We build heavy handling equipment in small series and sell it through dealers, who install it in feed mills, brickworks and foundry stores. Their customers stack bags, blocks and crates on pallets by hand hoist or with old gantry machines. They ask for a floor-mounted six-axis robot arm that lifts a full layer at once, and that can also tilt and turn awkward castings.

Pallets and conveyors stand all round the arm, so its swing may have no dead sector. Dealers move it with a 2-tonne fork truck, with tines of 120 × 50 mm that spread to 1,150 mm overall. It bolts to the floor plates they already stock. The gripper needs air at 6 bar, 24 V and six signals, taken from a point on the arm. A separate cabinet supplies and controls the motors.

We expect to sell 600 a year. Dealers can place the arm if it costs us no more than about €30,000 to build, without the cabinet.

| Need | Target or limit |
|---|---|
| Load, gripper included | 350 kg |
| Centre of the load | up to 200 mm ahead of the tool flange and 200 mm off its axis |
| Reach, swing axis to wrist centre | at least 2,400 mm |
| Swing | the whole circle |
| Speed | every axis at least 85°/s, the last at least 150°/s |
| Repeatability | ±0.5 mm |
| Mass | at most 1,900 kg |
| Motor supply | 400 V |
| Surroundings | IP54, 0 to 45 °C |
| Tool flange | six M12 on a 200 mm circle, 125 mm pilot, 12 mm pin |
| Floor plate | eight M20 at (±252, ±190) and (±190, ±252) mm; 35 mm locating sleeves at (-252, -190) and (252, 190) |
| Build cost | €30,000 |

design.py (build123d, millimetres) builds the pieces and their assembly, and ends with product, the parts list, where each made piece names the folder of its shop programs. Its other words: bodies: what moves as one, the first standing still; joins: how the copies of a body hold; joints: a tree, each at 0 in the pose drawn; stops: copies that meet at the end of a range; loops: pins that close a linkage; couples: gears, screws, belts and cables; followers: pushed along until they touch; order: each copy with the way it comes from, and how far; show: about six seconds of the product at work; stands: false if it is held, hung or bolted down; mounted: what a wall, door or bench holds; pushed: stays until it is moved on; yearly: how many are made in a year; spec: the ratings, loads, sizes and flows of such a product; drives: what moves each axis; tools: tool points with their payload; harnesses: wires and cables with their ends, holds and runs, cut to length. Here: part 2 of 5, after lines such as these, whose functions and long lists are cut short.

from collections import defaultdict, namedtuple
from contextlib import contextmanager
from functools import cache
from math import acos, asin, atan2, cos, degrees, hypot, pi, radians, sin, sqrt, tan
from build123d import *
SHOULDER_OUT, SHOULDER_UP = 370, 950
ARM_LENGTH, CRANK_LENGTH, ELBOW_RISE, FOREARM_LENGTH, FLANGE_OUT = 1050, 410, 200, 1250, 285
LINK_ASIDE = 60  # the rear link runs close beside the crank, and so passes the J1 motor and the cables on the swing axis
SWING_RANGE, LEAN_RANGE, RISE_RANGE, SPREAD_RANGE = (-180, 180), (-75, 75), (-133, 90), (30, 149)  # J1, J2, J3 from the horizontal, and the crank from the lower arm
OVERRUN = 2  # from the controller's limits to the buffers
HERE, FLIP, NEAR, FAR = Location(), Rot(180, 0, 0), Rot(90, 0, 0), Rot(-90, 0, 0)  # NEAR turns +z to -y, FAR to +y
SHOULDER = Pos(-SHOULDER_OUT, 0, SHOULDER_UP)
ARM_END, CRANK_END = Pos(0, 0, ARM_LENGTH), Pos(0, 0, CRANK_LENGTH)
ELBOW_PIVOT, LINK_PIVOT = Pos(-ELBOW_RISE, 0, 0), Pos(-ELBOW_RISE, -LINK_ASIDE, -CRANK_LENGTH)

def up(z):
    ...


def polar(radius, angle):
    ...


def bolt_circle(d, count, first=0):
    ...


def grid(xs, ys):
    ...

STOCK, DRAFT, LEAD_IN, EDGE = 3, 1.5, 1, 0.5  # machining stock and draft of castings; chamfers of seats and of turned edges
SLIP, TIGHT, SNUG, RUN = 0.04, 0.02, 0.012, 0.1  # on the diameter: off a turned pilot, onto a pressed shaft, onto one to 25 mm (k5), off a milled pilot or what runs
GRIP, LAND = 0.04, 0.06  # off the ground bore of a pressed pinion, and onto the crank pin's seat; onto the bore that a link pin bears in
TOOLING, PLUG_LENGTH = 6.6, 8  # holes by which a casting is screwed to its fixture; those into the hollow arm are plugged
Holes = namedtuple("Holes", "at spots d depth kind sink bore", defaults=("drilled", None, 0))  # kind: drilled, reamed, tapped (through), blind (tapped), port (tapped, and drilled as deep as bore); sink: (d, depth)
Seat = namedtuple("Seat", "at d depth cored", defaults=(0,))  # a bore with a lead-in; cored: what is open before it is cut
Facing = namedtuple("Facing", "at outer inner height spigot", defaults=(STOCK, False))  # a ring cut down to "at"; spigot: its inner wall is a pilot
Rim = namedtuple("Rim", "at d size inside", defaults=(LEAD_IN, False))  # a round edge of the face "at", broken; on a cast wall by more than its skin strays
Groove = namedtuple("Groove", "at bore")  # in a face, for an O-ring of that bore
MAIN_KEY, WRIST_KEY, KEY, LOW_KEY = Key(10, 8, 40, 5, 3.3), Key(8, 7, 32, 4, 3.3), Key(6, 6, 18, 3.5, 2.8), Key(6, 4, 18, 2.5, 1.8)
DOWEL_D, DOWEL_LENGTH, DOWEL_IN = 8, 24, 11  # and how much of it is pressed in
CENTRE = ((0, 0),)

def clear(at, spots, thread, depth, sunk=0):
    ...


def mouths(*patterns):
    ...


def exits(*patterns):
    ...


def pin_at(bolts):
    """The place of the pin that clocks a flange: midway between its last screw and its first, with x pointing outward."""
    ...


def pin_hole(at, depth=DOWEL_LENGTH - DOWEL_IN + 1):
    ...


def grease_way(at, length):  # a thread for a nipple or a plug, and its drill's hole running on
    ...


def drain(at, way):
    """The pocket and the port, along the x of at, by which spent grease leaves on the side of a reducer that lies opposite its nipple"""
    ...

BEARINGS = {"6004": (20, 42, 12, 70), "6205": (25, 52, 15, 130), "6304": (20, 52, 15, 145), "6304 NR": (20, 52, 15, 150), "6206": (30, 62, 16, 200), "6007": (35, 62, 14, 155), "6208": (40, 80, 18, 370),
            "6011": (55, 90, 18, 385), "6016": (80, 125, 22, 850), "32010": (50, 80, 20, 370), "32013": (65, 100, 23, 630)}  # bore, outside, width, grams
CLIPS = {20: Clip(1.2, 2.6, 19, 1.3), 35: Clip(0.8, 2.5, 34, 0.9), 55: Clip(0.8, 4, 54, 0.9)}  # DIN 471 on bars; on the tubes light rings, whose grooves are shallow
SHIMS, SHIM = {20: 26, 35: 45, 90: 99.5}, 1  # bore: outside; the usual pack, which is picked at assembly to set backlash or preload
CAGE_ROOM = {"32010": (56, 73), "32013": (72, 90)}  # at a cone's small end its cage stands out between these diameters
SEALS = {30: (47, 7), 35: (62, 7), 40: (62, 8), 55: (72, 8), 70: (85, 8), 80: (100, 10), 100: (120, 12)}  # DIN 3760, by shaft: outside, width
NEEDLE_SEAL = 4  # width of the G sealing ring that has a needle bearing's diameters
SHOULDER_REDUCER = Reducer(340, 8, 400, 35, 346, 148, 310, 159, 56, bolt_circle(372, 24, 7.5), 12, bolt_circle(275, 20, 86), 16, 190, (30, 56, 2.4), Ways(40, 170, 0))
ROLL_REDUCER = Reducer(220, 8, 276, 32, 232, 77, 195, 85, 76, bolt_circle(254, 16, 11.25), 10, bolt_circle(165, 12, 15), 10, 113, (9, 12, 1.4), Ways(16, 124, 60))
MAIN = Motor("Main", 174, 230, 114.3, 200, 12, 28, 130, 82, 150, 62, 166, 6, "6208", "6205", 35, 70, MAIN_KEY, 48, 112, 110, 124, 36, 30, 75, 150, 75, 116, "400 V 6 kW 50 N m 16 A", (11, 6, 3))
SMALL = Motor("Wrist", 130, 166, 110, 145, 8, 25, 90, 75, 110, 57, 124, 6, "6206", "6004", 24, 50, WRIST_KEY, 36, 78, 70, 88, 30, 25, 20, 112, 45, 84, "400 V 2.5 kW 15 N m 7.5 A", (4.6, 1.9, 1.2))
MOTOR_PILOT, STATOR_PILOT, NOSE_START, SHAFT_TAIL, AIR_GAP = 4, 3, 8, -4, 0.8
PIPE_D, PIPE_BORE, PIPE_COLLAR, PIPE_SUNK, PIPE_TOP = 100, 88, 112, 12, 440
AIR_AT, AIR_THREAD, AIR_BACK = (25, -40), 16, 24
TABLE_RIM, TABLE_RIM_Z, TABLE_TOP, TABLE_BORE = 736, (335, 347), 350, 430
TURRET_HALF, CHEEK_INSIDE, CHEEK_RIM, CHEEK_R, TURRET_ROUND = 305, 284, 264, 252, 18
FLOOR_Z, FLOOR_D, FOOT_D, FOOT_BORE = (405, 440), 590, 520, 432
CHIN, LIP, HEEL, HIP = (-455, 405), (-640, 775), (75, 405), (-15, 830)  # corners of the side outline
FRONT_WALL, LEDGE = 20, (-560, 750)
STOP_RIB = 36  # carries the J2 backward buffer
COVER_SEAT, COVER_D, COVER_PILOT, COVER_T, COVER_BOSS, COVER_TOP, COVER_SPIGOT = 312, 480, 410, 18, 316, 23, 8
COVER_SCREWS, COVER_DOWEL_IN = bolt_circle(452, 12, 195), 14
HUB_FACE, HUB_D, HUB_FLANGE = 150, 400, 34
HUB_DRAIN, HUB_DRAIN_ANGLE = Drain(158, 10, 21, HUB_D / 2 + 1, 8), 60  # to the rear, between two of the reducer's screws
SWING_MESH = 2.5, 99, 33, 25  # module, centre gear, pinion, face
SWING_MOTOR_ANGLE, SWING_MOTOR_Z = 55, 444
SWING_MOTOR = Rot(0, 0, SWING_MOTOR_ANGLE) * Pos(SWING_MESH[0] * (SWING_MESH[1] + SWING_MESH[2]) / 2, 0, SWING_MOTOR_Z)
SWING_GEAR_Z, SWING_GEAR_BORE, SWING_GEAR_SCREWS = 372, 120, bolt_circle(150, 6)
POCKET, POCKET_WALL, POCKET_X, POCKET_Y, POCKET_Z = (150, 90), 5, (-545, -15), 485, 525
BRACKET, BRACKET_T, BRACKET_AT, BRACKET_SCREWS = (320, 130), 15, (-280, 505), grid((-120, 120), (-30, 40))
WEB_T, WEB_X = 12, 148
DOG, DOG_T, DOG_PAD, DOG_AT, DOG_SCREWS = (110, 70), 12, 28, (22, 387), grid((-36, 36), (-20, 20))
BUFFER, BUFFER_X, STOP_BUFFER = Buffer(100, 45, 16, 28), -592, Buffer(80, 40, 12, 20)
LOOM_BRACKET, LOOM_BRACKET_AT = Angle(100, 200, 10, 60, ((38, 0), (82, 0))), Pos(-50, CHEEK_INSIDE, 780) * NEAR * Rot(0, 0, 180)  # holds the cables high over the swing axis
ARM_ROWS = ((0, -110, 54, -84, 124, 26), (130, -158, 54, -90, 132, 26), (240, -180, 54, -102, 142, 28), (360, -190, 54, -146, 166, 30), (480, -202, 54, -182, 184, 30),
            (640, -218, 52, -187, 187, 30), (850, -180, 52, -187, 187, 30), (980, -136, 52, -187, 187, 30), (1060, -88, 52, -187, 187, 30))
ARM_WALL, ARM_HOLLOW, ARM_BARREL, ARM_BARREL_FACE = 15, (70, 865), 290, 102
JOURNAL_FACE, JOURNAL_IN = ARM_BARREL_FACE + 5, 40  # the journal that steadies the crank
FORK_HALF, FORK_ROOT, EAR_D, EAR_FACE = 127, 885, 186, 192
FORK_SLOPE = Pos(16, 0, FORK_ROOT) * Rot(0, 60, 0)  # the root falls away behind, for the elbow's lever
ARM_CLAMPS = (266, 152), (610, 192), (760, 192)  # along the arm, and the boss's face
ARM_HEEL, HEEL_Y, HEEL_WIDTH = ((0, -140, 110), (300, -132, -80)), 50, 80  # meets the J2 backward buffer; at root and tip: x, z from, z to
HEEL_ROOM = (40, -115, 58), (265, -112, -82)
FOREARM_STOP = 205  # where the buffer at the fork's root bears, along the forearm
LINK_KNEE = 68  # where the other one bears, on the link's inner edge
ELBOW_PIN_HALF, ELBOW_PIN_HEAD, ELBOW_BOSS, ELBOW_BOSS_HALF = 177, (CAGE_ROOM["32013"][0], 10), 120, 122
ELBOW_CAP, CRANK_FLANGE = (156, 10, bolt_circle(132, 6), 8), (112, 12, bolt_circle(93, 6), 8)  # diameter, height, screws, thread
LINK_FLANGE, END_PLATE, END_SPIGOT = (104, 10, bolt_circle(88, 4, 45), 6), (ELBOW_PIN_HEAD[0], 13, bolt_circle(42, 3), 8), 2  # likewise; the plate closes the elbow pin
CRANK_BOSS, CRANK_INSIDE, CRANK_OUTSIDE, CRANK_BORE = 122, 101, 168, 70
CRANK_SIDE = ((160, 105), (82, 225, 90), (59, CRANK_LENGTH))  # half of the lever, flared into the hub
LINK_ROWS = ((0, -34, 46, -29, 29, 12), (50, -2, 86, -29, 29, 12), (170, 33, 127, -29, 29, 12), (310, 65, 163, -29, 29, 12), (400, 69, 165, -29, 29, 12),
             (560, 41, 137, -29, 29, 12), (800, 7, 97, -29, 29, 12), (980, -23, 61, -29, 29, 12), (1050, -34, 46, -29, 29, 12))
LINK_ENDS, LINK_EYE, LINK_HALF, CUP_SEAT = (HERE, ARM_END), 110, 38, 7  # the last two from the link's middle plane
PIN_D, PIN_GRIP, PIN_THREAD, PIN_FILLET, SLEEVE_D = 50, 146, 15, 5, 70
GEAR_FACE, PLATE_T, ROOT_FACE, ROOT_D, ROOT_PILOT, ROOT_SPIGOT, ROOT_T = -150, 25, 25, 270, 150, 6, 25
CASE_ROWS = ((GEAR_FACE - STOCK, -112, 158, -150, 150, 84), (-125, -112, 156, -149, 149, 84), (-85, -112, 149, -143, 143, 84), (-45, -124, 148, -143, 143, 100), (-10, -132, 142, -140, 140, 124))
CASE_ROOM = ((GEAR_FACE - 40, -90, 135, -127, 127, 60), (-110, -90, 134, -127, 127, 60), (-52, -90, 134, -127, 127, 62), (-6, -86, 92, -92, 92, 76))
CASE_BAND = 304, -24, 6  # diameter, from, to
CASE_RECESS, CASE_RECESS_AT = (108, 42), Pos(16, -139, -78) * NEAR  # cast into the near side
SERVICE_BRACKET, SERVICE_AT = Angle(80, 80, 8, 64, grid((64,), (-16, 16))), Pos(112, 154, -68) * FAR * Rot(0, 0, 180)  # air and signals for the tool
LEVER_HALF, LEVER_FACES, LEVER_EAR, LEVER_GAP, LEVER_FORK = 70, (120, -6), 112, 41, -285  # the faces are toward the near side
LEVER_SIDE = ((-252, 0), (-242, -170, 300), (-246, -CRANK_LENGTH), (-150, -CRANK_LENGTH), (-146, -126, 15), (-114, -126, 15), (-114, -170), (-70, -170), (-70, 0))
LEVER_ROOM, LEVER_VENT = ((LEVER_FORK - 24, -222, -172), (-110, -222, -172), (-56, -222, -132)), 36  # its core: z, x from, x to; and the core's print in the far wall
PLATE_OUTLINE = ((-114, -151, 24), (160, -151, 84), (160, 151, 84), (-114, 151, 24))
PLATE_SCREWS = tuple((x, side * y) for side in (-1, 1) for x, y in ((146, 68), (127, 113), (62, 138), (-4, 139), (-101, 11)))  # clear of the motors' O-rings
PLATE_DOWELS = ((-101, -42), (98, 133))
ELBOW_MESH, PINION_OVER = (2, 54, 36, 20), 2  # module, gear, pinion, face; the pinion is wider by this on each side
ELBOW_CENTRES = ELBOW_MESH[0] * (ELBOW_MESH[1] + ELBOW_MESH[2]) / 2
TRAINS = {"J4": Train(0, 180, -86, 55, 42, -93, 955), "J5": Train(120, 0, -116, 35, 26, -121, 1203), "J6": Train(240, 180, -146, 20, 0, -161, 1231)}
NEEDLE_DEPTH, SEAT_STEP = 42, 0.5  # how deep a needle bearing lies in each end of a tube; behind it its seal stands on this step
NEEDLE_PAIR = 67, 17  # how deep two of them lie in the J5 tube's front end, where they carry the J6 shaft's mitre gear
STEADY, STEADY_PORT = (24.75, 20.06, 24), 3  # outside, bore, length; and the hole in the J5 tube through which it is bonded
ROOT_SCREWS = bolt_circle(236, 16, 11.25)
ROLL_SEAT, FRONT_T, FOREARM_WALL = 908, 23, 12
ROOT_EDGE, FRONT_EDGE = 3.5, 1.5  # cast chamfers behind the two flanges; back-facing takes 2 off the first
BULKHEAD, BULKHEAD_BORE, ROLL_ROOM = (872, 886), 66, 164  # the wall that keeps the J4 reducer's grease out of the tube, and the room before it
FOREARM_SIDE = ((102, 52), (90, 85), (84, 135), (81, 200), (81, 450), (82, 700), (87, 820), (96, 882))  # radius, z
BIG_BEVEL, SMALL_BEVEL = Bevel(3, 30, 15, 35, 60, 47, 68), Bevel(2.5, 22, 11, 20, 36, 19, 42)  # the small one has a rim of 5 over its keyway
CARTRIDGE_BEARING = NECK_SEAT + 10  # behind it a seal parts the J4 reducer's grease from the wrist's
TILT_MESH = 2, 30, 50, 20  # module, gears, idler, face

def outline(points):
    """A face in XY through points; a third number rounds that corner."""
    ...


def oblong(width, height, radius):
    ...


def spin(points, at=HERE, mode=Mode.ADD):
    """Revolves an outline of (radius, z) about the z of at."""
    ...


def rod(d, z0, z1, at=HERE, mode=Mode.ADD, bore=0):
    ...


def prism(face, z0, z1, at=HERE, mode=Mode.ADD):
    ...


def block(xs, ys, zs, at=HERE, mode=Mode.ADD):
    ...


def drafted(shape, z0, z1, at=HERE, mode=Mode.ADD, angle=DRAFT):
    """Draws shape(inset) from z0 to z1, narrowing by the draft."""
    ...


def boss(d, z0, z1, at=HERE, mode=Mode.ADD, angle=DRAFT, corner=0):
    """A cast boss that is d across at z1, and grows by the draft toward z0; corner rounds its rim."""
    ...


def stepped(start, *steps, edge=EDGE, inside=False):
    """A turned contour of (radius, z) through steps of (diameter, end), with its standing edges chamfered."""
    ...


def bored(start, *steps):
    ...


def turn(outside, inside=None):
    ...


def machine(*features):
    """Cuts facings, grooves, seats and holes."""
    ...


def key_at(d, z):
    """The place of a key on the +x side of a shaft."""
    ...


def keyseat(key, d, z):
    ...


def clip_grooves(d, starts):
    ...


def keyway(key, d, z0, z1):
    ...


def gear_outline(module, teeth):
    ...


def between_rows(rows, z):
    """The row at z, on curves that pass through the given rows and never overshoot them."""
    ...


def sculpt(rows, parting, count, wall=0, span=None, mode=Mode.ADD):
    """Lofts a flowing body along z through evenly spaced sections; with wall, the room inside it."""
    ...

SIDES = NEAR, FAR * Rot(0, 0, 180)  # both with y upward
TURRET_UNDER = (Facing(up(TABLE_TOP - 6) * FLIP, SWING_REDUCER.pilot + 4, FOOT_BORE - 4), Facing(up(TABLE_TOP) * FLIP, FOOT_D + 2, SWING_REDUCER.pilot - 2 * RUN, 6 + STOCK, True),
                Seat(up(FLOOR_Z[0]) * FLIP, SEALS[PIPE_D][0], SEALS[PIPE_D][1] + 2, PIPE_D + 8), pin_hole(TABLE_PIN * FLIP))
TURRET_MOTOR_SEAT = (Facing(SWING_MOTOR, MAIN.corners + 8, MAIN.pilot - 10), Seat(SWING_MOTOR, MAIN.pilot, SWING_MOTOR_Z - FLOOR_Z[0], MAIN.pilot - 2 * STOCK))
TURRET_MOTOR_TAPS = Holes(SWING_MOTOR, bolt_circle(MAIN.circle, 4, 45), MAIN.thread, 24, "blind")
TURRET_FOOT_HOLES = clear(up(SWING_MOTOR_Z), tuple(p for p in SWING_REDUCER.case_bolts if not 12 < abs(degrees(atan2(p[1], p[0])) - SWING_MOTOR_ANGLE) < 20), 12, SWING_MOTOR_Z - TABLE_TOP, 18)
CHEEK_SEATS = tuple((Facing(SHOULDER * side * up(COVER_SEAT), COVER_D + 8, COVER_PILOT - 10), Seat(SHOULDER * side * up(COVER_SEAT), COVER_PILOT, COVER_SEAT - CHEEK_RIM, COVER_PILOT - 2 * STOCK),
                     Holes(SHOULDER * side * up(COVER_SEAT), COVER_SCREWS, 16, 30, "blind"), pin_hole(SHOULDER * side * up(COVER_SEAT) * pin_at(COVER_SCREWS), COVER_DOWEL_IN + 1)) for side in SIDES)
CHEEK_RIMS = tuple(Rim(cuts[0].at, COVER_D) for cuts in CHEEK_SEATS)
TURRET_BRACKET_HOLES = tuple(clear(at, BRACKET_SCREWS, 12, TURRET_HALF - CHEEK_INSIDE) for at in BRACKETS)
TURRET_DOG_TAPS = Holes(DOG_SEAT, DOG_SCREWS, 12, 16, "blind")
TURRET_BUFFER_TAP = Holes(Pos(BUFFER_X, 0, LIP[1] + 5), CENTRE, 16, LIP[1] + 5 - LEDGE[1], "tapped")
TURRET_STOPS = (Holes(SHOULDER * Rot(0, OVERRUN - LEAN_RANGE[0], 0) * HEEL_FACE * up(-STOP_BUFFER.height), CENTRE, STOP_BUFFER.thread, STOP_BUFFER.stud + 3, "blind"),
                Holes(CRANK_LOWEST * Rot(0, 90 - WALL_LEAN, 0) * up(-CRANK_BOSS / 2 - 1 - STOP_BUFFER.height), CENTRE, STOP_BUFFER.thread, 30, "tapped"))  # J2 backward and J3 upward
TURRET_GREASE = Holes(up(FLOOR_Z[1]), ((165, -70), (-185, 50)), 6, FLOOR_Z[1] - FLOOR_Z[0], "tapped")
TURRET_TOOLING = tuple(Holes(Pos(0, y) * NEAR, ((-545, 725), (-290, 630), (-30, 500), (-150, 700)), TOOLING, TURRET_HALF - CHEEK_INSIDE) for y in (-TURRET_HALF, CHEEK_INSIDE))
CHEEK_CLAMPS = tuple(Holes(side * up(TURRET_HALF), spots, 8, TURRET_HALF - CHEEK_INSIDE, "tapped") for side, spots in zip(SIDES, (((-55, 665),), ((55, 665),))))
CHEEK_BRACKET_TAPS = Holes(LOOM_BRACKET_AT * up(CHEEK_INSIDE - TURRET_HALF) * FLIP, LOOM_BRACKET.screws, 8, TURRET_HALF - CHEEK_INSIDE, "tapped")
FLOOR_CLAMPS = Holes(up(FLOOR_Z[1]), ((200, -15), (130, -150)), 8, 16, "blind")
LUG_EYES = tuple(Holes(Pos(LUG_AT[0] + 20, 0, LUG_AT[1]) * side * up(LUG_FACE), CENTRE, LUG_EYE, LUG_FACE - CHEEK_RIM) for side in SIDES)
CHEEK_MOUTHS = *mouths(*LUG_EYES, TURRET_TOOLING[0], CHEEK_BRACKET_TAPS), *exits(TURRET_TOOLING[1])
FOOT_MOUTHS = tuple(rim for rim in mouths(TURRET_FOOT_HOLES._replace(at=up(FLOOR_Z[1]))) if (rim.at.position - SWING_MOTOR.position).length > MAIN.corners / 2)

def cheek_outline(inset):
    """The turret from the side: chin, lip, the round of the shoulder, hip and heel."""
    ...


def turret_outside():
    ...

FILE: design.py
@cache
def turret_room():
    slant = (CHIN[0] - LIP[0]) / (LIP[1] - CHIN[1])
    wall = lambda z: (CHIN[0] - slant * (z - CHIN[1]) + FRONT_WALL, z)
    front, rear, top = LIP[0] - 60, FLOOR_D / 2 + 60, SHOULDER_UP + CHEEK_R + 60
    with BuildPart() as part:
        prism(cheek_outline(FLOOR_Z[1] - FLOOR_Z[0]), -CHEEK_INSIDE, CHEEK_INSIDE, NEAR)
        rod(2 * CHEEK_R - 4, -TURRET_HALF, TURRET_HALF, SHOULDER * NEAR, Mode.SUBTRACT)
        prism(outline([(*wall(FLOOR_Z[1]), 30), (rear, FLOOR_Z[1]), (rear, top), (front, top), (front, LIP[1] - 1), (LEDGE[0], LIP[1] - 1), LEDGE, (*wall(LEDGE[1]), 8)]), -CHEEK_RIM, CHEEK_RIM, NEAR)
        rod(COVER_PILOT - 2 * STOCK, -COVER_SEAT - 50, COVER_SEAT + 50, SHOULDER * NEAR)
        rod(BUFFER.d - 16, -10, 0, TURRET_BUFFER_TAP.at, Mode.SUBTRACT)
        for stop, height in zip(TURRET_STOPS, (30, 10)):
            boss(STOP_BUFFER.d + 4, -height, 0, stop.at, Mode.SUBTRACT, angle=10)
        (x0, _, z0), (x, _, z) = ((TURRET_STOPS[0].at * Pos(way * STOP_RIB, 0, -10)).position for way in (1, -1))
        prism(outline([(x0, z0), (x, z), (x - 200, z), (x - 200, FLOOR_Z[0]), (x + 90, FLOOR_Z[0])]), -HEEL_Y - STOP_RIB / 2, STOP_RIB / 2 - HEEL_Y, NEAR, Mode.SUBTRACT)
        prism(flange_outline(MAIN), FLOOR_Z[1] - SWING_MOTOR_Z, STOCK, SWING_MOTOR, Mode.SUBTRACT)
        rod(FOOT_BORE, TABLE_TOP - 60, FLOOR_Z[0])
        rod(PIPE_D + 8, *FLOOR_Z)
        rod(MAIN.pilot - 2 * STOCK, -50, 10, SWING_MOTOR)
    return part.part


@cache
def make_turret():
    with BuildPart() as part:
        add(turret_outside())
        add(turret_room(), mode=Mode.SUBTRACT)
        machine(*TURRET_MOTOR_SEAT)
        chamfer(part.faces().filter_by(Plane.XY).sort_by_distance(SWING_MOTOR.position)[0].outer_wire().edges(), EDGE)
        machine(*TURRET_UNDER, TURRET_MOTOR_TAPS, TURRET_FOOT_HOLES, *CHEEK_SEATS[0], *CHEEK_SEATS[1])
        machine(*CHEEK_RIMS, *TURRET_BRACKET_HOLES, TURRET_DOG_TAPS, TURRET_BUFFER_TAP, *TURRET_STOPS, TURRET_GREASE, *TURRET_TOOLING, *CHEEK_CLAMPS, CHEEK_BRACKET_TAPS, FLOOR_CLAMPS, *LUG_EYES)
        machine(*FOOT_MOUTHS, *CHEEK_MOUTHS)
    return part.part


CARRIER_SEAT = HUB_FACE + SHOULDER_REDUCER.height - COVER_SEAT
COVER_INSIDE = (Facing(up(-COVER_SPIGOT) * FLIP, COVER_PILOT + 8, SHOULDER_REDUCER.carrier - 10), Facing(FLIP, COVER_D + 6, COVER_PILOT - RUN, COVER_SPIGOT + STOCK, True),
                Seat(up(-COVER_SPIGOT) * FLIP, SHOULDER_REDUCER.carrier, COVER_SPIGOT + CARRIER_SEAT, 236))
# With the axis at zero, a gauge pin goes through the last of these into the pin hole of the reducer's case
COVER_PINS = (pin_hole(up(CARRIER_SEAT) * pin_at(SHOULDER_REDUCER.carrier_bolts) * FLIP, DOWEL_IN + 1), pin_hole(pin_at(COVER_SCREWS) * FLIP, DOWEL_LENGTH - COVER_DOWEL_IN + 1),
              pin_hole(up(-COVER_SPIGOT) * Rot(0, 0, 180) * pin_at(SHOULDER_REDUCER.case_bolts) * FLIP, COVER_SPIGOT + COVER_T + 2))
COVER_OUTSIDE = (Facing(up(COVER_TOP), COVER_BOSS + 6, MAIN.pilot - 10), Seat(up(COVER_TOP), MAIN.pilot, COVER_TOP, MAIN.pilot - 2 * STOCK))
COVER_RIMS = Rim(FLIP, COVER_D + 2), Rim(up(COVER_TOP), COVER_BOSS + 2)
COVER_OUTER_HOLES = clear(up(COVER_T + 1), COVER_SCREWS, 16, COVER_T + 1)
COVER_INNER_HOLES = clear(up(COVER_TOP), SHOULDER_REDUCER.carrier_bolts, 16, COVER_TOP - CARRIER_SEAT)
COVER_MOTOR_TAPS = Holes(up(COVER_TOP), bolt_circle(MAIN.circle, 4, 45), MAIN.thread, COVER_TOP, "tapped")
COVER_GREASE = Holes(up(COVER_TOP), bolt_circle(200, 2, 0), 6, COVER_TOP, "tapped")


@cache
def cover_outside():
    pilot, carrier, low = COVER_PILOT / 2 + STOCK, SHOULDER_REDUCER.carrier / 2 - STOCK, -COVER_SPIGOT - STOCK
    with BuildPart() as part:
        spin([(0, 0), (110, 0), (114, CARRIER_SEAT - STOCK), (carrier - 1, CARRIER_SEAT - STOCK), (carrier, low), (pilot, low), (pilot + 1, -STOCK), (COVER_D / 2 + 0.5, -STOCK), (COVER_D / 2 + 1, 0),
              (COVER_D / 2, COVER_T + 1, 2), (COVER_BOSS / 2 + 2, COVER_T + 1), (COVER_BOSS / 2, COVER_TOP + STOCK), (0, COVER_TOP + STOCK)])
    return part.part


@cache
def cover_room():
    with BuildPart() as part:
        rod(MAIN.pilot - 2 * STOCK, -30, COVER_TOP + 30)
    return part.part


@cache
def make_shoulder_cover():
    with BuildPart() as part:
        add(cover_outside())
        add(cover_room(), mode=Mode.SUBTRACT)
        machine(*COVER_INSIDE, *COVER_PINS, *COVER_OUTSIDE, COVER_OUTER_HOLES, COVER_INNER_HOLES, COVER_MOTOR_TAPS, COVER_GREASE)
        machine(*COVER_RIMS)
    return part.part


@cache
def make_fork_pocket():
    with BuildPart() as part:
        with BuildSketch(Plane.YZ.offset(POCKET_X[0])):
            RectangleRounded(*POCKET, 2 * POCKET_WALL)
            RectangleRounded(POCKET[0] - 2 * POCKET_WALL, POCKET[1] - 2 * POCKET_WALL, POCKET_WALL, mode=Mode.SUBTRACT)
        extrude(amount=POCKET_X[1] - POCKET_X[0])
        chamfer(part.edges().filter_by(Plane.YZ), EDGE)
    return part.part


BRACKET_TAPS = Holes(up(BRACKET_T), BRACKET_SCREWS, 12, BRACKET_T, "tapped")


@cache
def make_pocket_plate():
    with BuildPart() as part:
        prism(oblong(*BRACKET, 4), 0, BRACKET_T)
        chamfer(part.edges().group_by(Axis.Z)[-1], EDGE)
        machine(BRACKET_TAPS)
    return part.part


def web_blank():
    """From the plate outward, it cradles the pocket's inner side and most of its underside."""
    gap, low, under = POCKET_Y - POCKET[0] / 2 - TURRET_HALF - BRACKET_T, 6 - BRACKET[1] / 2, POCKET_Z - POCKET[1] / 2 - BRACKET_AT[1]
    return outline([(0, low), (gap + POCKET[0] - 20, low, 10), (gap + POCKET[0] - 20, under), (gap, under, 6), (gap, -low - 6), (0, -low - 6)])


@cache
def make_pocket_web():
    with BuildPart() as part:
        prism(web_blank(), 0, WEB_T)
    return part.part


UPRIGHT = Rot(0, -90, 0)  # the outer face of an angle's upright, with x running up it


def foot_holes(angle):
    return clear(up(angle.wall), angle.screws, 8, angle.wall)


def angle_bracket(angle, *holes):
    with BuildPart() as part:
        prism(outline([(0, 0), (angle.foot, 0), (angle.foot, angle.wall), (angle.wall, angle.wall), (angle.wall, angle.upright), (0, angle.upright)]), -angle.width / 2, angle.width / 2, NEAR)
        machine(foot_holes(angle), *holes)
    return part.part


LOOM_TAPS = Holes(UPRIGHT, ((166, 15), (84, -18)), 8, LOOM_BRACKET.wall, "tapped")
SERVICE_HOLES = tuple(Holes(UPRIGHT * Pos(62, y), CENTRE, d + EDGE, SERVICE_BRACKET.wall) for y, d in ((-16, AIR_THREAD), (16, 12)))


@cache
def make_loom_bracket():
    return angle_bracket(LOOM_BRACKET, LOOM_TAPS)


@cache
def make_service_bracket():
    return angle_bracket(SERVICE_BRACKET, *SERVICE_HOLES)


DOG_HOLES = clear(up(DOG_T), DOG_SCREWS, 12, DOG_T)


@cache
def make_swing_dog():  # for a switch or stop that the user sets up to narrow the swing
    with BuildPart() as part:
        prism(oblong(*DOG, 8), 0, DOG_T)
        machine(DOG_HOLES)
    return part.part


# ================================================================ lower arm, crank, rear link
def hub_cuts(at):
    """Where a shoulder reducer's case is screwed on."""
    return (Facing(at, HUB_D + 8, SHOULDER_REDUCER.pilot - 12), Seat(at, SHOULDER_REDUCER.pilot, SHOULDER_REDUCER.pilot_length + 1, SHOULDER_REDUCER.pilot - 10),
            Holes(at, SHOULDER_REDUCER.case_bolts, 12, 23, "blind"), pin_hole(at * pin_at(SHOULDER_REDUCER.case_bolts)))


ARM_HUB = hub_cuts(FAR * up(HUB_FACE))
ARM_RIM = Rim(ARM_HUB[0].at, HUB_D)
ARM_SUMP, ARM_DRAIN = drain(ARM_HUB[0].at * Rot(0, 0, HUB_DRAIN_ANGLE), HUB_DRAIN)
ARM_EARS = tuple((Facing(ARM_END * side * up(EAR_FACE), EAR_D + 6, 90), Holes(ARM_END * side * up(EAR_FACE), ELBOW_CAP[2], ELBOW_CAP[3], 16, "blind")) for side in SIDES)
ARM_BORES = tuple(Seat(ARM_END * side * up(EAR_FACE), BEARINGS["32013"][1], EAR_FACE - FORK_HALF, BEARINGS["32013"][1] - 2 * STOCK) for side in SIDES)
ARM_JOURNAL = (Facing(NEAR * up(JOURNAL_FACE), 104, 68), Seat(NEAR * up(JOURNAL_FACE), BEARINGS["6016"][0] - TIGHT, JOURNAL_IN, BEARINGS["6016"][0] - 2 * STOCK))
JOURNAL = stepped(-JOURNAL_IN, (BEARINGS["6016"][0] + TIGHT, BEARINGS["6016"][2]), edge=LEAD_IN), bored(-JOURNAL_IN, (50, BEARINGS["6016"][2]))
HUB_TOOLING = Holes(FAR * up(HUB_FACE + STOCK), bolt_circle(372, 6, 75)[:2], TOOLING, HUB_FLANGE + 3 * STOCK)
ARM_CLAMP_TAPS = tuple(Holes(Pos(0, face, z) * SIDES[1], CENTRE, 8, 16, "blind") for z, face in ARM_CLAMPS)
ARM_TOOLING = tuple(Holes(side * up(round(abs(between_rows(ARM_ROWS, z)[column])) + 1), grid((-125 * way, 15 * way), (z,)), TOOLING, 2 * ARM_WALL)
                    for side, way, column in zip(SIDES, (1, -1), (3, 4)) for z in (230, 840))
ARM_STOPS = (Holes(ARM_END * Rot(0, SPREAD_RANGE[0] - OVERRUN - 90, 0) * Pos(-FOREARM_STOP, 0, ELBOW_RISE - FOREARM_SIDE[3][0] - STOP_BUFFER.height), CENTRE, STOP_BUFFER.thread, STOP_BUFFER.stud + 3, "blind"),
             Holes(Pos(polar(CRANK_LENGTH, SPREAD_RANGE[1] + OVERRUN)[1] + LINK_KNEE - STOP_BUFFER.height, 10 - LINK_ASIDE) * Rot(0, 90, 0), CENTRE, STOP_BUFFER.thread, STOP_BUFFER.stud + 3, "blind"))


def heel(rows, width, mode=Mode.ADD):
    loft([Pos(x, HEEL_Y, (z0 + z1) / 2) * Rot(0, 90, 0) * oblong(z1 - z0, width + 2 * (rows[1][0] - x) * tan(radians(DRAFT)), 8) for x, z0, z1 in rows], ruled=True, mode=mode)


@cache
def arm_outside():
    barrel, hub, ear = ARM_BARREL / 2, HUB_D / 2, EAR_D / 2
    with BuildPart() as part:
        sculpt(ARM_ROWS, "x", 18)
        spin([(0, -JOURNAL_FACE - STOCK), (46, -JOURNAL_FACE - STOCK), (46, -ARM_BARREL_FACE), (barrel, 4 - ARM_BARREL_FACE, 16),
              (barrel, HUB_FACE - HUB_FLANGE - 8, 20), (hub, HUB_FACE - HUB_FLANGE, 5), (hub, HUB_FACE + STOCK), (0, HUB_FACE + STOCK)], FAR)
        spin([(0, -EAR_FACE - STOCK), (ear, -EAR_FACE - STOCK, 6), (ear, EAR_FACE + STOCK, 6), (0, EAR_FACE + STOCK)], ARM_END * FAR)
        for tap in ARM_CLAMP_TAPS:
            boss(44, -25, 0, tap.at, angle=5, corner=2)
        boss(STOP_BUFFER.d + 4, -40, 0, ARM_STOPS[0].at, angle=30)  # the two buffers keep the linkage from folding flat, either way
        boss(STOP_BUFFER.d + 2, -110, 0, ARM_STOPS[1].at)
        heel(ARM_HEEL, HEEL_WIDTH)
    return part.part


@cache
def arm_room():
    inside, cored, boss_end = ARM_BARREL / 2 - 18, ARM_JOURNAL[1].cored / 2, JOURNAL_IN + 6 - JOURNAL_FACE
    with BuildPart() as part:
        sculpt(ARM_ROWS, "x", 14, ARM_WALL, ARM_HOLLOW)
        rod(HUB_D + 20, HUB_FACE - HUB_FLANGE - 2, HUB_FACE + 50, FAR, Mode.SUBTRACT)
        spin([(0, -JOURNAL_FACE - 70), (cored, -JOURNAL_FACE - 70), (cored, boss_end), (58, boss_end, 4), (62, 20 - ARM_BARREL_FACE, 8), (inside, 20 - ARM_BARREL_FACE, 10),
              (inside, HUB_FACE - HUB_FLANGE, 10), (0, HUB_FACE - HUB_FLANGE)], FAR)
        heel(HEEL_ROOM, HEEL_WIDTH / 2)
        rod(STOP_BUFFER.d / 2 + 4, -120, -2 * STOP_BUFFER.stud, ARM_STOPS[1].at)
        for tap in ARM_CLAMP_TAPS:
            rod(30, -32, 0, tap.at, Mode.SUBTRACT)
        rod(SHOULDER_REDUCER.pilot - 2 * STOCK, HUB_FACE - 12, HUB_FACE + 40, FAR)
        block((-60, 150), (-EAR_FACE, EAR_FACE), (-ARM_WALL, 60), FORK_SLOPE, Mode.SUBTRACT)
        for root, start in ((up(FORK_ROOT), -280), (FORK_SLOPE, -60)):
            prism(Pos(-200, 0) * oblong(400, 2 * FORK_HALF, 30), start, 120, root * Rot(0, 90, 0))
        boss(STOP_BUFFER.d + 2, -38, 0, ARM_STOPS[0].at, Mode.SUBTRACT, 20)
        prism(Pos(-58, 0) * oblong(90, 150, 40), ARM_HOLLOW[1] - 10, FORK_ROOT + 10)
        rod(ARM_BORES[0].cored, -EAR_FACE - 40, EAR_FACE + 40, ARM_END * FAR)
    return part.part


def arm_mouths():
    """Countersinks where the tooling holes meet the arm's curved sides."""
    places = [holes.at * Pos(*spot) for holes in ARM_TOOLING for spot in holes.spots]
    drops = [(arm_outside().find_intersection_points(Axis(at * FLIP))[0][0] - at.position).length for at in places]
    return [Rim(at * up(1.5 - round(drop, 1)), TOOLING, 1.5 + LEAD_IN, True) for at, drop in zip(places, drops)]


@cache
def make_lower_arm():
    with BuildPart() as part:
        add(arm_outside())
        add(arm_room(), mode=Mode.SUBTRACT)
        machine(*ARM_HUB, *ARM_JOURNAL, *ARM_EARS[0], *ARM_EARS[1], *ARM_BORES, *ARM_CLAMP_TAPS, *ARM_STOPS, *ARM_TOOLING, HUB_TOOLING, ARM_SUMP, ARM_DRAIN)
        machine(ARM_RIM, *arm_mouths())
    return part.part


@cache
def make_shoulder_journal():
    return turned_piece(JOURNAL)


CRANK_HUB = hub_cuts(NEAR * up(HUB_FACE) * Rot(0, 0, -90))
CRANK_SUMP, CRANK_DRAIN = drain(CRANK_HUB[0].at * Rot(0, 0, HUB_DRAIN_ANGLE), HUB_DRAIN)
CRANK_OUTER, CRANK_INNER = CRANK_END * NEAR * up(CRANK_OUTSIDE), CRANK_END * FAR * up(-CRANK_INSIDE)
CRANK_NEAR = (Facing(CRANK_OUTER, CRANK_BOSS + 8, CRANK_BORE - 10), Seat(CRANK_OUTER, CRANK_BORE, CRANK_OUTSIDE - CRANK_INSIDE + 1, CRANK_BORE - 2 * STOCK),
              Holes(CRANK_OUTER, CRANK_FLANGE[2], CRANK_FLANGE[3], 19, "blind"))
CRANK_FAR = Facing(CRANK_INNER, CRANK_BOSS + 8, CRANK_BORE - 10)
CRANK_RIMS = Rim(CRANK_OUTER, CRANK_BOSS - 1), Rim(CRANK_INNER, CRANK_BOSS - 2)
CRANK_BEARING = Seat(FAR * up(1 - JOURNAL_FACE), BEARINGS["6016"][1], BEARINGS["6016"][2] + 2.5, 108)  # the ring has room to float
CRANK_PARTING = HUB_FACE - HUB_FLANGE
CRANK_LEVER = JOURNAL_FACE - 1, CRANK_OUTSIDE - 2  # its faces; it is thick because the link pulls beside it
CRANK_TOOLING = Holes(NEAR * up(CRANK_LEVER[1]), grid((-20, 20), (255, 325)), TOOLING, CRANK_LEVER[1] - CRANK_LEVER[0])


@cache
def crank_outside():
    def lever(inset):
        return outline([(way * (x - inset), *rest) for way in (1, -1) for x, *rest in CRANK_SIDE[::way]])

    hub, (inner, outer) = HUB_D / 2, CRANK_LEVER
    with BuildPart() as part:
        for y in CRANK_LEVER:
            drafted(lever, CRANK_PARTING, y, NEAR)
        sides = part.edges().group_by(Axis.Y)
        fillet([e for e in sides[0] + sides[-1] if CRANK_SIDE[0][1] + 1 < e.center().Z < CRANK_LENGTH - 1], 6)
        spin([(0, inner), (hub - 20, inner), (hub - 20, HUB_FACE - 1), (hub + 10, HUB_FACE - 1, 25), (hub + 40, outer + 1), (0, outer + 1)], NEAR, Mode.SUBTRACT)
        spin([(0, HUB_FACE - 18), (54, HUB_FACE - 18), (56, JOURNAL_FACE - 1), (HUB_D / 2 - 8, JOURNAL_FACE - 1, 6), (HUB_D / 2 + 1, CRANK_PARTING), (HUB_D / 2, HUB_FACE + STOCK),
              (SHOULDER_REDUCER.pilot / 2 - STOCK, HUB_FACE + STOCK), (SHOULDER_REDUCER.pilot / 2 - STOCK - 1, HUB_FACE - 10), (0, HUB_FACE - 10)], NEAR)
        spin([(0, CRANK_INSIDE - STOCK), (CRANK_BOSS / 2 - 1, CRANK_INSIDE - STOCK), (CRANK_BOSS / 2 + 1, CRANK_PARTING), (CRANK_BOSS / 2 - 0.5, CRANK_OUTSIDE + STOCK), (0, CRANK_OUTSIDE + STOCK)], CRANK_END * NEAR)
    return part.part


@cache
def crank_room():
    with BuildPart() as part:
        rod(CRANK_NEAR[1].cored, CRANK_INSIDE - 35, CRANK_OUTSIDE + 35, CRANK_END * NEAR)
    return part.part


@cache
def make_crank():
    with BuildPart() as part:
        add(crank_outside())
        add(crank_room(), mode=Mode.SUBTRACT)
        machine(*CRANK_HUB, *CRANK_NEAR, CRANK_FAR, CRANK_BEARING, CRANK_TOOLING, CRANK_SUMP, CRANK_DRAIN)
        machine(*CRANK_RIMS, *mouths(CRANK_TOOLING))
    return part.part


PIVOT_BORE, PIVOT_SHOULDER = BEARINGS["32010"][1], CAGE_ROOM["32010"][1]
PIVOT_CORED, SEAL_SEAT = PIVOT_SHOULDER - 4, LINK_HALF - SEALS[SLEEVE_D][1]
LINK_FACES = tuple(tuple(Facing(end * side * up(LINK_HALF), LINK_EYE + 6, 60) for end in LINK_ENDS) for side in SIDES)
LINK_SHOULDERS = tuple(Facing(end * SIDES[1] * up(-CUP_SEAT - 1), PIVOT_SHOULDER, PIVOT_CORED - 2, 2 * CUP_SEAT + 1) for end in LINK_ENDS)
LINK_SEAL_SEATS = tuple(tuple(Seat(end * side * up(LINK_HALF), *SEALS[SLEEVE_D], PIVOT_CORED) for end in LINK_ENDS) for side in SIDES)
LINK_SEATS = tuple(tuple(Seat(end * side * up(SEAL_SEAT), PIVOT_BORE, SEAL_SEAT - CUP_SEAT, PIVOT_CORED) for end in LINK_ENDS) for side in SIDES)
LINK_GREASE = tuple(grease_way(end * Rot(0, turn, 0) * up(LINK_EYE / 2 + 1), (LINK_EYE - PIVOT_CORED) / 2 + 3) for end, turn in zip(LINK_ENDS, (135, 45)))
LINK_TOOLING = Holes(NEAR * up(LINK_ROWS[0][4]), ((56, 90), (113, 310), (117, 400), (25, 950)), TOOLING, 2 * LINK_ROWS[0][4])
LINK_MOUTHS = mouths(LINK_TOOLING) + exits(LINK_TOOLING)


@cache
def link_outside():
    with BuildPart() as part:
        sculpt(LINK_ROWS, "y", 26)
        for end in LINK_ENDS:
            spin([(0, -LINK_HALF - STOCK), (LINK_EYE / 2, -LINK_HALF - STOCK, 6), (LINK_EYE / 2 + 1, 0), (LINK_EYE / 2, LINK_HALF + STOCK, 6), (0, LINK_HALF + STOCK)], end * NEAR * Rot(0, 0, 180))
    return part.part


@cache
def link_room():
    with BuildPart() as part:
        for end in LINK_ENDS:
            rod(PIVOT_CORED, -2 * LINK_HALF, 2 * LINK_HALF, end * NEAR)
    return part.part


@cache
def make_rear_link():
    with BuildPart() as part:
        add(link_outside())
        add(link_room(), mode=Mode.SUBTRACT)
        machine(*LINK_FACES[0], *LINK_FACES[1], *LINK_SEAL_SEATS[0], *LINK_SEAL_SEATS[1], *LINK_SEATS[0], *LINK_SEATS[1], *LINK_SHOULDERS, *LINK_GREASE, LINK_TOOLING)
        machine(*LINK_MOUTHS)
    return part.part


CONE_FACE = CUP_SEAT + BEARINGS["32010"][2]  # from the link's middle plane
CRANK_PIN_MIDDLE = LINK_ASIDE - CRANK_OUTSIDE
CRANK_PIN_GRIP, CRANK_PIN_SHOULDER = LINK_HALF + 2 - CRANK_PIN_MIDDLE, CRANK_PIN_MIDDLE + CONE_FACE + PIN_FILLET + 1
# The link pulls up to 93 kN. Each of its pins is screwed on by its flange, at z = 0; a locknut clamps rings, cones and spacer solid against the pin's shoulder, and touches no casting.
LINK_PIN = stepped(-PIN_GRIP - PIN_THREAD, (PIN_D, 7 - PIN_GRIP), (PIN_D + TIGHT, 0), LINK_FLANGE[:2], edge=LEAD_IN)
CRANK_PIN = stepped(-CRANK_PIN_GRIP - PIN_THREAD, (PIN_D, 7 - CRANK_PIN_GRIP), (PIN_D + TIGHT, CRANK_PIN_SHOULDER), (SLEEVE_D - TIGHT, CRANK_INSIDE - CRANK_OUTSIDE),
                    (CRANK_BORE + GRIP, 0), CRANK_FLANGE[:2], edge=LEAD_IN)
ELBOW_PIN_END = END_SPIGOT + 1 - 2 * ELBOW_PIN_HALF  # short of the end plate, which so bears on the cone
ELBOW_PIN = [*stepped(ELBOW_PIN_END, (BEARINGS["32013"][0] - TIGHT, 0), ELBOW_PIN_HEAD, edge=LEAD_IN)[:3], *stepped(0, ELBOW_PIN_HEAD)]  # g6: it is pushed in by hand
ELBOW_PIN_TAPS = Holes(up(ELBOW_PIN_END) * FLIP, *END_PLATE[2:], 20, "blind")


def shoulder_corner(contour):
    """Where the cones' seat on a link pin meets its shoulder."""
    return max((p for p in contour if 2 * p[0] == PIN_D + TIGHT), key=lambda p: p[1])


def filleted(contour):
    return [(*p, PIN_FILLET) if p == shoulder_corner(contour) else p for p in contour]


def sleeve(d, bore, length):
    return stepped(0, (d, length)), bored(0, (bore, length))


def shoulder_sleeve(d, bore, length):
    """Its upper end is countersunk to clear a pin's fillet."""
    return stepped(0, (d, length), edge=LEAD_IN), [*bored(0, (bore, length))[:2], (bore / 2, length - PIN_FILLET), (bore / 2 + PIN_FILLET, length)]


LINK_SLEEVE = shoulder_sleeve(SLEEVE_D + TIGHT, PIN_D + LAND, PIN_GRIP / 2 - CONE_FACE)
FILLET_RING = shoulder_sleeve(SLEEVE_D - LEAD_IN, PIN_D + RUN, PIN_FILLET + 1)
CRANK_SPACER = sleeve(SLEEVE_D, PIN_D + RUN, LINK_HALF + 2 - CONE_FACE)
CONE_SPACER = sleeve(CAGE_ROOM["32010"][0], PIN_D + RUN, 2 * CUP_SEAT)  # picked by length to preload the pair
END_PLATE_TURNED = (stepped(-END_SPIGOT, (BEARINGS["32013"][0] - RUN, 0), END_PLATE[:2]),)

ELBOW_SPACER = sleeve(80, BEARINGS["32013"][0] + RUN, ELBOW_PIN_HALF - BEARINGS["32013"][2] - ELBOW_BOSS_HALF)
ELBOW_CAP_NOSE = ELBOW_PIN_HALF + SHIM - EAR_FACE
ELBOW_CAP_TURNED = (stepped(ELBOW_CAP_NOSE, (BEARINGS["32013"][1] - RUN, 0), ELBOW_CAP[:2], edge=LEAD_IN), bored(ELBOW_CAP_NOSE, (CAGE_ROOM["32013"][1], 2), (0, ELBOW_CAP[1])))
ELBOW_CAP_GREASE = Holes(up(ELBOW_CAP[1]), CENTRE, 6, ELBOW_CAP[1] - 2, "tapped")
ELBOW_CAP_HOLES, CRANK_PIN_HOLES, LINK_PIN_HOLES = (clear(up(height), spots, thread, height, 4) for _, height, spots, thread in (ELBOW_CAP, CRANK_FLANGE, LINK_FLANGE))
END_PLATE_HOLES = clear(up(END_PLATE[1]), *END_PLATE[2:], END_PLATE[1] + END_SPIGOT, 7)


def turned_piece(contours, *holes):
    with BuildPart() as part:
        turn(*contours)
        machine(*holes)
    return part.part


@cache
def make_link_pin():
    return turned_piece([filleted(LINK_PIN)], LINK_PIN_HOLES)


@cache
def make_elbow_pin():
    return turned_piece([ELBOW_PIN], ELBOW_PIN_TAPS)


@cache
def make_elbow_end_plate():
    return turned_piece(END_PLATE_TURNED, END_PLATE_HOLES)


@cache
def make_link_sleeve():
    return turned_piece(LINK_SLEEVE)


@cache
def make_crank_spacer():
    return turned_piece(CRANK_SPACER)


@cache
def make_elbow_spacer():
    return turned_piece(ELBOW_SPACER)


@cache
def make_elbow_cap():
    return turned_piece(ELBOW_CAP_TURNED, ELBOW_CAP_HOLES, ELBOW_CAP_GREASE)


@cache
def make_crank_pin():
    return turned_piece([filleted(CRANK_PIN)], CRANK_PIN_HOLES)


@cache
def make_fillet_ring():
    return turned_piece(FILLET_RING)


@cache
def make_cone_spacer():
    return turned_piece(CONE_SPACER)


# ================================================================ elbow housing and forearm
CASE_REAR, ROOT_PIN = up(GEAR_FACE) * FLIP, up(ROOT_FACE) * pin_at(ROOT_SCREWS)
TUBE_SEAL_SEAT = SEALS[TRAINS["J4"].d][0], SEALS[TRAINS["J4"].d][1] + 1, BULKHEAD_BORE  # of the DIN 3760 seals at both ends of the J4 tube: diameter, depth, cored
CASE_FRONT = (Facing(up(ROOT_FACE + ROOT_SPIGOT), ROOT_PILOT + 10, BULKHEAD_BORE - 6), Facing(up(ROOT_FACE), ROOT_D + 6, ROOT_PILOT - RUN, ROOT_SPIGOT + STOCK, True),
              Seat(up(ROOT_FACE + ROOT_SPIGOT), BEARINGS["6011"][1] + SLIP / 2, BEARINGS["6011"][2], BULKHEAD_BORE), Holes(up(ROOT_FACE), ROOT_SCREWS, 12, 20, "blind"),
              pin_hole(ROOT_PIN, DOWEL_IN + 1), Groove(up(ROOT_FACE), 185))
CASE_SEAL = Seat(CASE_FRONT[2].at * up(-CASE_FRONT[2].depth), *TUBE_SEAL_SEAT)  # behind the J4 tube's bearing, it keeps the gears' grease out of the forearm
CASE_TAPS, CASE_DOWELS = Holes(CASE_REAR, PLATE_SCREWS, 8, 16, "blind"), Holes(CASE_REAR, PLATE_DOWELS, DOWEL_D, DOWEL_IN + 1, "reamed")
CASE_PIVOT = tuple((Facing(ELBOW_PIVOT * side * up(ELBOW_BOSS_HALF), ELBOW_BOSS + 4, 54), Seat(ELBOW_PIVOT * side * up(ELBOW_BOSS_HALF), BEARINGS["32013"][0], 66, BEARINGS["32013"][0] - 2 * STOCK)) for side in SIDES)
CASE_EARS = tuple(Seat(LINK_PIVOT * side * up(face), SLEEVE_D, face - LEVER_GAP, SLEEVE_D - 2 * STOCK) for side, face in zip(SIDES, (PIN_GRIP / 2, LEVER_HALF)))  # the far sleeve stands 3 proud
CASE_PIN_SEAT = Facing(CASE_EARS[0].at, LEVER_EAR + 8, CASE_EARS[0].cored - 4), Holes(CASE_EARS[0].at, *LINK_FLANGE[2:], 13, "blind")
CASE_RIMS = Rim(CASE_FRONT[1].at, ROOT_D), Rim(CASE_EARS[0].at, LEVER_EAR)
CASE_CLAMP = Holes(Pos(-14, 154, -90) * FAR, CENTRE, 8, 16, "blind")
CASE_SERVICE_TAPS = Holes(SERVICE_AT, SERVICE_BRACKET.screws, 8, 16, "blind")


@cache
def case_outside():
    def lever(inset):
        with BuildSketch() as sketch:
            add(outline(LEVER_SIDE[::-1]))
            if inset:
                offset(amount=-inset, kind=Kind.INTERSECTION)
        return sketch.face()

    band, (start, end) = CASE_BAND[0] / 2, CASE_BAND[1:]
    with BuildPart() as part:
        for face in LEVER_FACES:
            drafted(lever, 0, face, NEAR)
        sides = part.edges().group_by(Axis.Y)
        fillet(sides[0] + sides[-1], 6)
        block((-120, 0), (-160, 160), (STOCK, 30), CASE_REAR, Mode.SUBTRACT)
        spin([(0, -LEVER_HALF), (LEVER_EAR / 2 + 2, -LEVER_HALF), (LEVER_EAR / 2 + 2.5, -LINK_ASIDE), (LEVER_EAR / 2, PIN_GRIP / 2 + STOCK), (0, PIN_GRIP / 2 + STOCK)], LINK_PIVOT * NEAR)
        for way in (1, -1):
            boss(ELBOW_BOSS - 4, 0, way * (ELBOW_BOSS_HALF + STOCK), ELBOW_PIVOT * NEAR, angle=1)
        sculpt(CASE_ROWS, "y", 8)
        drafted(lambda inset: oblong(*(size + 2 * inset for size in CASE_RECESS), 16 + inset), 0, 12, CASE_RECESS_AT, Mode.SUBTRACT, 20)
        for taps in (CASE_CLAMP, CASE_SERVICE_TAPS):
            for spot in taps.spots:
                boss(24, -20, 0, taps.at * Pos(*spot), angle=10)
        spin([(0, start - 30), (band - 50, start - 20), (band, start, 6), (band, end, 6), (ROOT_D / 2, ROOT_FACE - 6), (ROOT_D / 2, ROOT_FACE + STOCK), (ROOT_PILOT / 2 + STOCK, ROOT_FACE + STOCK),
              (ROOT_PILOT / 2 + STOCK, ROOT_FACE + ROOT_SPIGOT + STOCK), (0, ROOT_FACE + ROOT_SPIGOT + STOCK)])
    return part.part


@cache
def case_room():
    with BuildPart() as part:
        prism(Pos(100 - CRANK_LENGTH - LEVER_FORK, 0) * oblong(200, 2 * LEVER_GAP, 20), -80, 80, LINK_PIVOT * Rot(0, 90, 0))
        loft([Pos((x0 + x1) / 2, -sum(LEVER_FACES) / 2, z) * oblong(x1 - x0, 2 * LEVER_GAP - 12, 16) for z, x0, x1 in LEVER_ROOM], ruled=True)
        rod(LEVER_VENT, -LEVER_HALF, LEVER_GAP, Pos(sum(LEVER_ROOM[1][1:]) / 2, 0, LEVER_ROOM[1][0]) * NEAR)
        rod(CASE_EARS[0].cored, -LEVER_HALF - 35, PIN_GRIP / 2 + 35, LINK_PIVOT * NEAR)
        sculpt(CASE_ROOM, "y", 17)
        rod(CASE_FRONT[2].cored, -20, ROOT_FACE + 50)
        rod(CASE_PIVOT[0][1].cored, -ELBOW_BOSS_HALF - 35, ELBOW_BOSS_HALF + 35, ELBOW_PIVOT * NEAR)
        rod(BEARINGS["32013"][0] + 9, 64 - ELBOW_BOSS_HALF, ELBOW_BOSS_HALF - 64, ELBOW_PIVOT * NEAR)
    return part.part


@cache
def make_elbow_housing():
    with BuildPart() as part:
        add(case_outside())
        add(case_room(), mode=Mode.SUBTRACT)
        block((-120, 170), (-160, 160), (0, STOCK + 1), CASE_REAR, Mode.SUBTRACT)
        machine(*CASE_FRONT, CASE_SEAL, CASE_TAPS, CASE_DOWELS, *CASE_PIVOT[0], *CASE_PIVOT[1], *CASE_EARS, *CASE_PIN_SEAT, CASE_CLAMP, CASE_SERVICE_TAPS)
        machine(*CASE_RIMS)
    return part.part


MOTOR_SEATS = {axis: Pos(*polar(ELBOW_CENTRES, -train.angle), PLATE_T) for axis, train in TRAINS.items()}
PLATE_BORES = tuple(Seat(at, SMALL.pilot, PLATE_T) for at in MOTOR_SEATS.values())
PLATE_BEARING = (Seat(FLIP, BEARINGS["6004"][1], BEARINGS["6004"][2]), Seat(up(BEARINGS["6004"][2]) * FLIP, 32, 3))
PLATE_MOTOR_TAPS = tuple(Holes(at, bolt_circle(SMALL.circle, 4, 45), SMALL.thread, 17, "blind") for at in MOTOR_SEATS.values())
PLATE_HOLES = clear(up(PLATE_T), PLATE_SCREWS, 8, PLATE_T, 9)
PLATE_DOWEL_HOLES = Holes(FLIP, tuple((x, -y) for x, y in PLATE_DOWELS), 8, 14, "reamed")  # blind, so that the pins are captive
PLATE_GREASE = Holes(up(PLATE_T), ((62, 98), (62, -98)), 6, PLATE_T, "tapped")
PLATE_CLAMPS = Holes(up(PLATE_T), ((105, -92), (105, 92)), 8, 16, "blind")


@cache
def make_motor_plate():
    with BuildPart() as part:
        prism(outline(PLATE_OUTLINE), 0, PLATE_T)
        chamfer(part.edges().filter_by(Plane.XY), EDGE)
        machine(*PLATE_BORES, *PLATE_BEARING, *PLATE_MOTOR_TAPS, PLATE_HOLES, PLATE_DOWEL_HOLES, PLATE_GREASE, PLATE_CLAMPS)
        machine(*mouths(PLATE_HOLES))
    return part.part


FOREARM_REAR = (Facing(up(ROOT_FACE) * FLIP, ROOT_D + 6, 130), Seat(up(ROOT_FACE) * FLIP, ROOT_PILOT, ROOT_SPIGOT + 1, 136), pin_hole(ROOT_PIN * FLIP))
FOREARM_FRONT = (Facing(up(ROLL_SEAT), ROLL_REDUCER.flange + 6, ROLL_ROOM - 6), Seat(up(ROLL_SEAT), ROLL_REDUCER.pilot, ROLL_REDUCER.pilot_length + 1, ROLL_ROOM - 6),
                 Holes(up(ROLL_SEAT), ROLL_REDUCER.case_bolts, 10, FRONT_T + 2, "tapped"), pin_hole(up(ROLL_SEAT) * pin_at(ROLL_REDUCER.case_bolts)))
FOREARM_SEAL = Seat(up(BULKHEAD[1]), *TUBE_SEAL_SEAT)
FOREARM_GREASE = grease_way(up(BULKHEAD[1] + 7) * FAR * up(ROLL_REDUCER.flange / 2), (ROLL_REDUCER.flange - ROLL_ROOM) / 2 + 2)
FOREARM_BACK = Facing(up(ROOT_FACE + ROOT_T - 2), ROOT_D + 6, 2 * FOREARM_SIDE[0][0], 7)  # under the screws' heads; it runs out into the tube, and so leaves no step
FOREARM_HOLES = clear(FOREARM_BACK.at, ROOT_SCREWS, 12, ROOT_T - 2)
FOREARM_RIMS = Rim(FOREARM_REAR[0].at, ROOT_D), Rim(FOREARM_FRONT[0].at, ROLL_REDUCER.flange)
FOREARM_MOUTHS = tuple(Rim(Pos(*spot, ROLL_SEAT - FRONT_T - 1.5) * FLIP, ROLL_REDUCER.case_thread, 1.5, True) for spot in ROLL_REDUCER.case_bolts)  # where the front flange's threads come out


@cache
def forearm_outside():
    root, front = ROOT_D / 2, ROLL_REDUCER.flange / 2
    with BuildPart() as part:
        with BuildSketch(Plane.XZ):
            with BuildLine():
                Polyline(FOREARM_SIDE[0], (root - ROOT_EDGE, ROOT_FACE + ROOT_T), (root, ROOT_FACE + ROOT_T - ROOT_EDGE), (root, ROOT_FACE - STOCK), (0, ROOT_FACE - STOCK), (0, ROLL_SEAT + STOCK),
                         (front, ROLL_SEAT + STOCK), (front, ROLL_SEAT - FRONT_T + FRONT_EDGE), (front - FRONT_EDGE, ROLL_SEAT - FRONT_T), FOREARM_SIDE[-1])
                Spline(*FOREARM_SIDE)
            make_face()
        revolve(axis=Axis.Z)
    return part.part


@cache
def forearm_room():
    inside = [(r - FOREARM_WALL, z) for r, z in FOREARM_SIDE[3:-1]]
    with BuildPart() as part:
        spin([(0, ROOT_FACE - 60), (inside[0][0], ROOT_FACE - 60), *inside, (78, BULKHEAD[0], 10), (BULKHEAD_BORE / 2, BULKHEAD[0]), (BULKHEAD_BORE / 2, BULKHEAD[1]),
              (ROLL_ROOM / 2, BULKHEAD[1], 4), (ROLL_ROOM / 2, ROLL_SEAT + 60), (0, ROLL_SEAT + 60)])
    return part.part


@cache
def make_forearm():
    with BuildPart() as part:
        add(forearm_outside())
        add(forearm_room(), mode=Mode.SUBTRACT)
        machine(*FOREARM_REAR, *FOREARM_FRONT, FOREARM_SEAL, FOREARM_GREASE, FOREARM_BACK, FOREARM_HOLES)
        machine(*FOREARM_RIMS, *FOREARM_MOUTHS)
    return part.part


def shaft_keys(axis):
    train = TRAINS[axis]
    return [(LOW_KEY if train.bore else KEY, train.d, z) for z in (train.gear_z + ELBOW_MESH[3] / 2, train.end - 11)]


def shaft_contour(axis):
    """All are h6 shafting. The J4 tube's rear end is eased to f6, so that the wrist slides into the forearm by hand."""
    train = TRAINS[axis]
    return stepped(train.start, *[(train.d - SLIP, ROOT_FACE + ROOT_T)] * (axis == "J4"), (train.d, train.end))


def needle_depths(axis):
    """Of the bearings in a tube's rear end and in its front end, the deepest first."""
    return (NEEDLE_DEPTH,), NEEDLE_PAIR if axis == "J5" else (NEEDLE_DEPTH,)


def needle_seats(axis):
    train, (rear, front) = TRAINS[axis], (depths[0] + NEEDLE_SEAL for depths in needle_depths(axis))
    return [(train.start, train.start + rear), (train.end - front, train.end)] if train.bore else []


def shaft_clips(axis):
    """Where the grooves start: behind the gear, before it, and behind the bevel cartridge's bearings."""
    train, width = TRAINS[axis], CLIPS[TRAINS[axis].d].width
    return (train.gear_z - width, train.gear_z + ELBOW_MESH[3], FOREARM_LENGTH + CARTRIDGE_BEARING - width)[:{"J4": 2, "J5": 3, "J6": 1}[axis]]


STEADY_Z = (TRAINS["J5"].start + TRAINS["J5"].end) / 2
STEADY_HOLE = Holes(key_at(TRAINS["J5"].d, STEADY_Z), CENTRE, STEADY_PORT, (TRAINS["J5"].d - STEADY[1]) / 2)


def drive_shaft(axis, *holes):
    train = TRAINS[axis]
    with BuildPart() as part:
        turn(shaft_contour(axis), [(max(train.bore / 2 - SEAT_STEP, 0), z) for z in (train.start, train.end)])
        for z0, z1 in needle_seats(axis):
            rod(train.bore, z0, z1, mode=Mode.SUBTRACT)
        for key in shaft_keys(axis):
            keyseat(*key)
        clip_grooves(train.d, shaft_clips(axis))
        machine(*holes)
    return part.part


@cache
def make_j4_shaft():
    return drive_shaft("J4")


@cache
def make_j5_shaft():
    return drive_shaft("J5", STEADY_HOLE)


@cache
def make_j6_shaft():
    return drive_shaft("J6")


STEADY_BUSH = stepped(0, (STEADY[0], STEADY[2])), bored(0, (STEADY[1], STEADY[2]))


@cache
def make_steady_bush():  # stands in the J5 tube, and keeps the middle of the slender J6 shaft from whirling
    return turned_piece(STEADY_BUSH)


# ================================================================ spur gears
# They run at up to 13 m/s, where ground flanks are quieter; the shop has no gear grinder, so they stay as hobbed and carburised
Gear = namedtuple("Gear", "module teeth face bore key hub length", defaults=(None, 0, 0))  # teeth from z = 0 to face, the hub on to length
GEARS = {"Swing gear": Gear(SWING_MESH[0], SWING_MESH[1], SWING_MESH[3], SWING_GEAR_BORE),
         "Swing pinion": Gear(SWING_MESH[0], SWING_MESH[2], SWING_MESH[3], MAIN.nose - GRIP, MAIN_KEY, 56, SWING_MOTOR_Z - NOSE_START - SWING_GEAR_Z),
         "Wrist gear": Gear(TILT_MESH[0], TILT_MESH[1], TILT_MESH[3], SMALL_BEVEL.bore + TIGHT, KEY),
         "Idler gear": Gear(TILT_MESH[0], TILT_MESH[2], 2 * BEARINGS["6004"][2], BEARINGS["6004"][1] - TIGHT)}  # the idler's bore is N7, and those on shafting are push fits
for _axis, _train in TRAINS.items():
    GEARS[f"{_axis} gear"] = Gear(ELBOW_MESH[0], ELBOW_MESH[1], ELBOW_MESH[3], _train.d + TIGHT - SLIP * (_axis == "J4"), shaft_keys(_axis)[0][0])
    GEARS[f"{_axis} pinion"] = Gear(ELBOW_MESH[0], ELBOW_MESH[2], ELBOW_MESH[3] + 2 * PINION_OVER, SMALL.nose - GRIP, SMALL.key, 44,
                                    _train.gear_z + ELBOW_MESH[3] + PINION_OVER - (GEAR_FACE - PLATE_T + NOSE_START))
SWING_GEAR_HOLES = clear(up(SWING_MESH[3]), SWING_GEAR_SCREWS, 8, SWING_MESH[3], 9)


def spur_gear(name, *holes):
    gear = GEARS[name]
    length = gear.length or gear.face
    with BuildPart() as part:
        prism(gear_outline(gear.module, gear.teeth), 0, gear.face)
        if gear.hub:
            turn(stepped(gear.face - 1, (gear.hub, length)))
        spin([(0, 0), *bored(0, (gear.bore, length)), (0, length)], mode=Mode.SUBTRACT)
        if gear.key:
            keyway(gear.key, gear.bore, 0, length)
        machine(*holes)
    return part.part


@cache
def make_swing_gear():
    return spur_gear("Swing gear", SWING_GEAR_HOLES)


@cache
def make_swing_pinion():
    return spur_gear("Swing pinion")


@cache
def make_j4_gear():
    return spur_gear("J4 gear")


@cache
def make_j5_gear():
    return spur_gear("J5 gear")
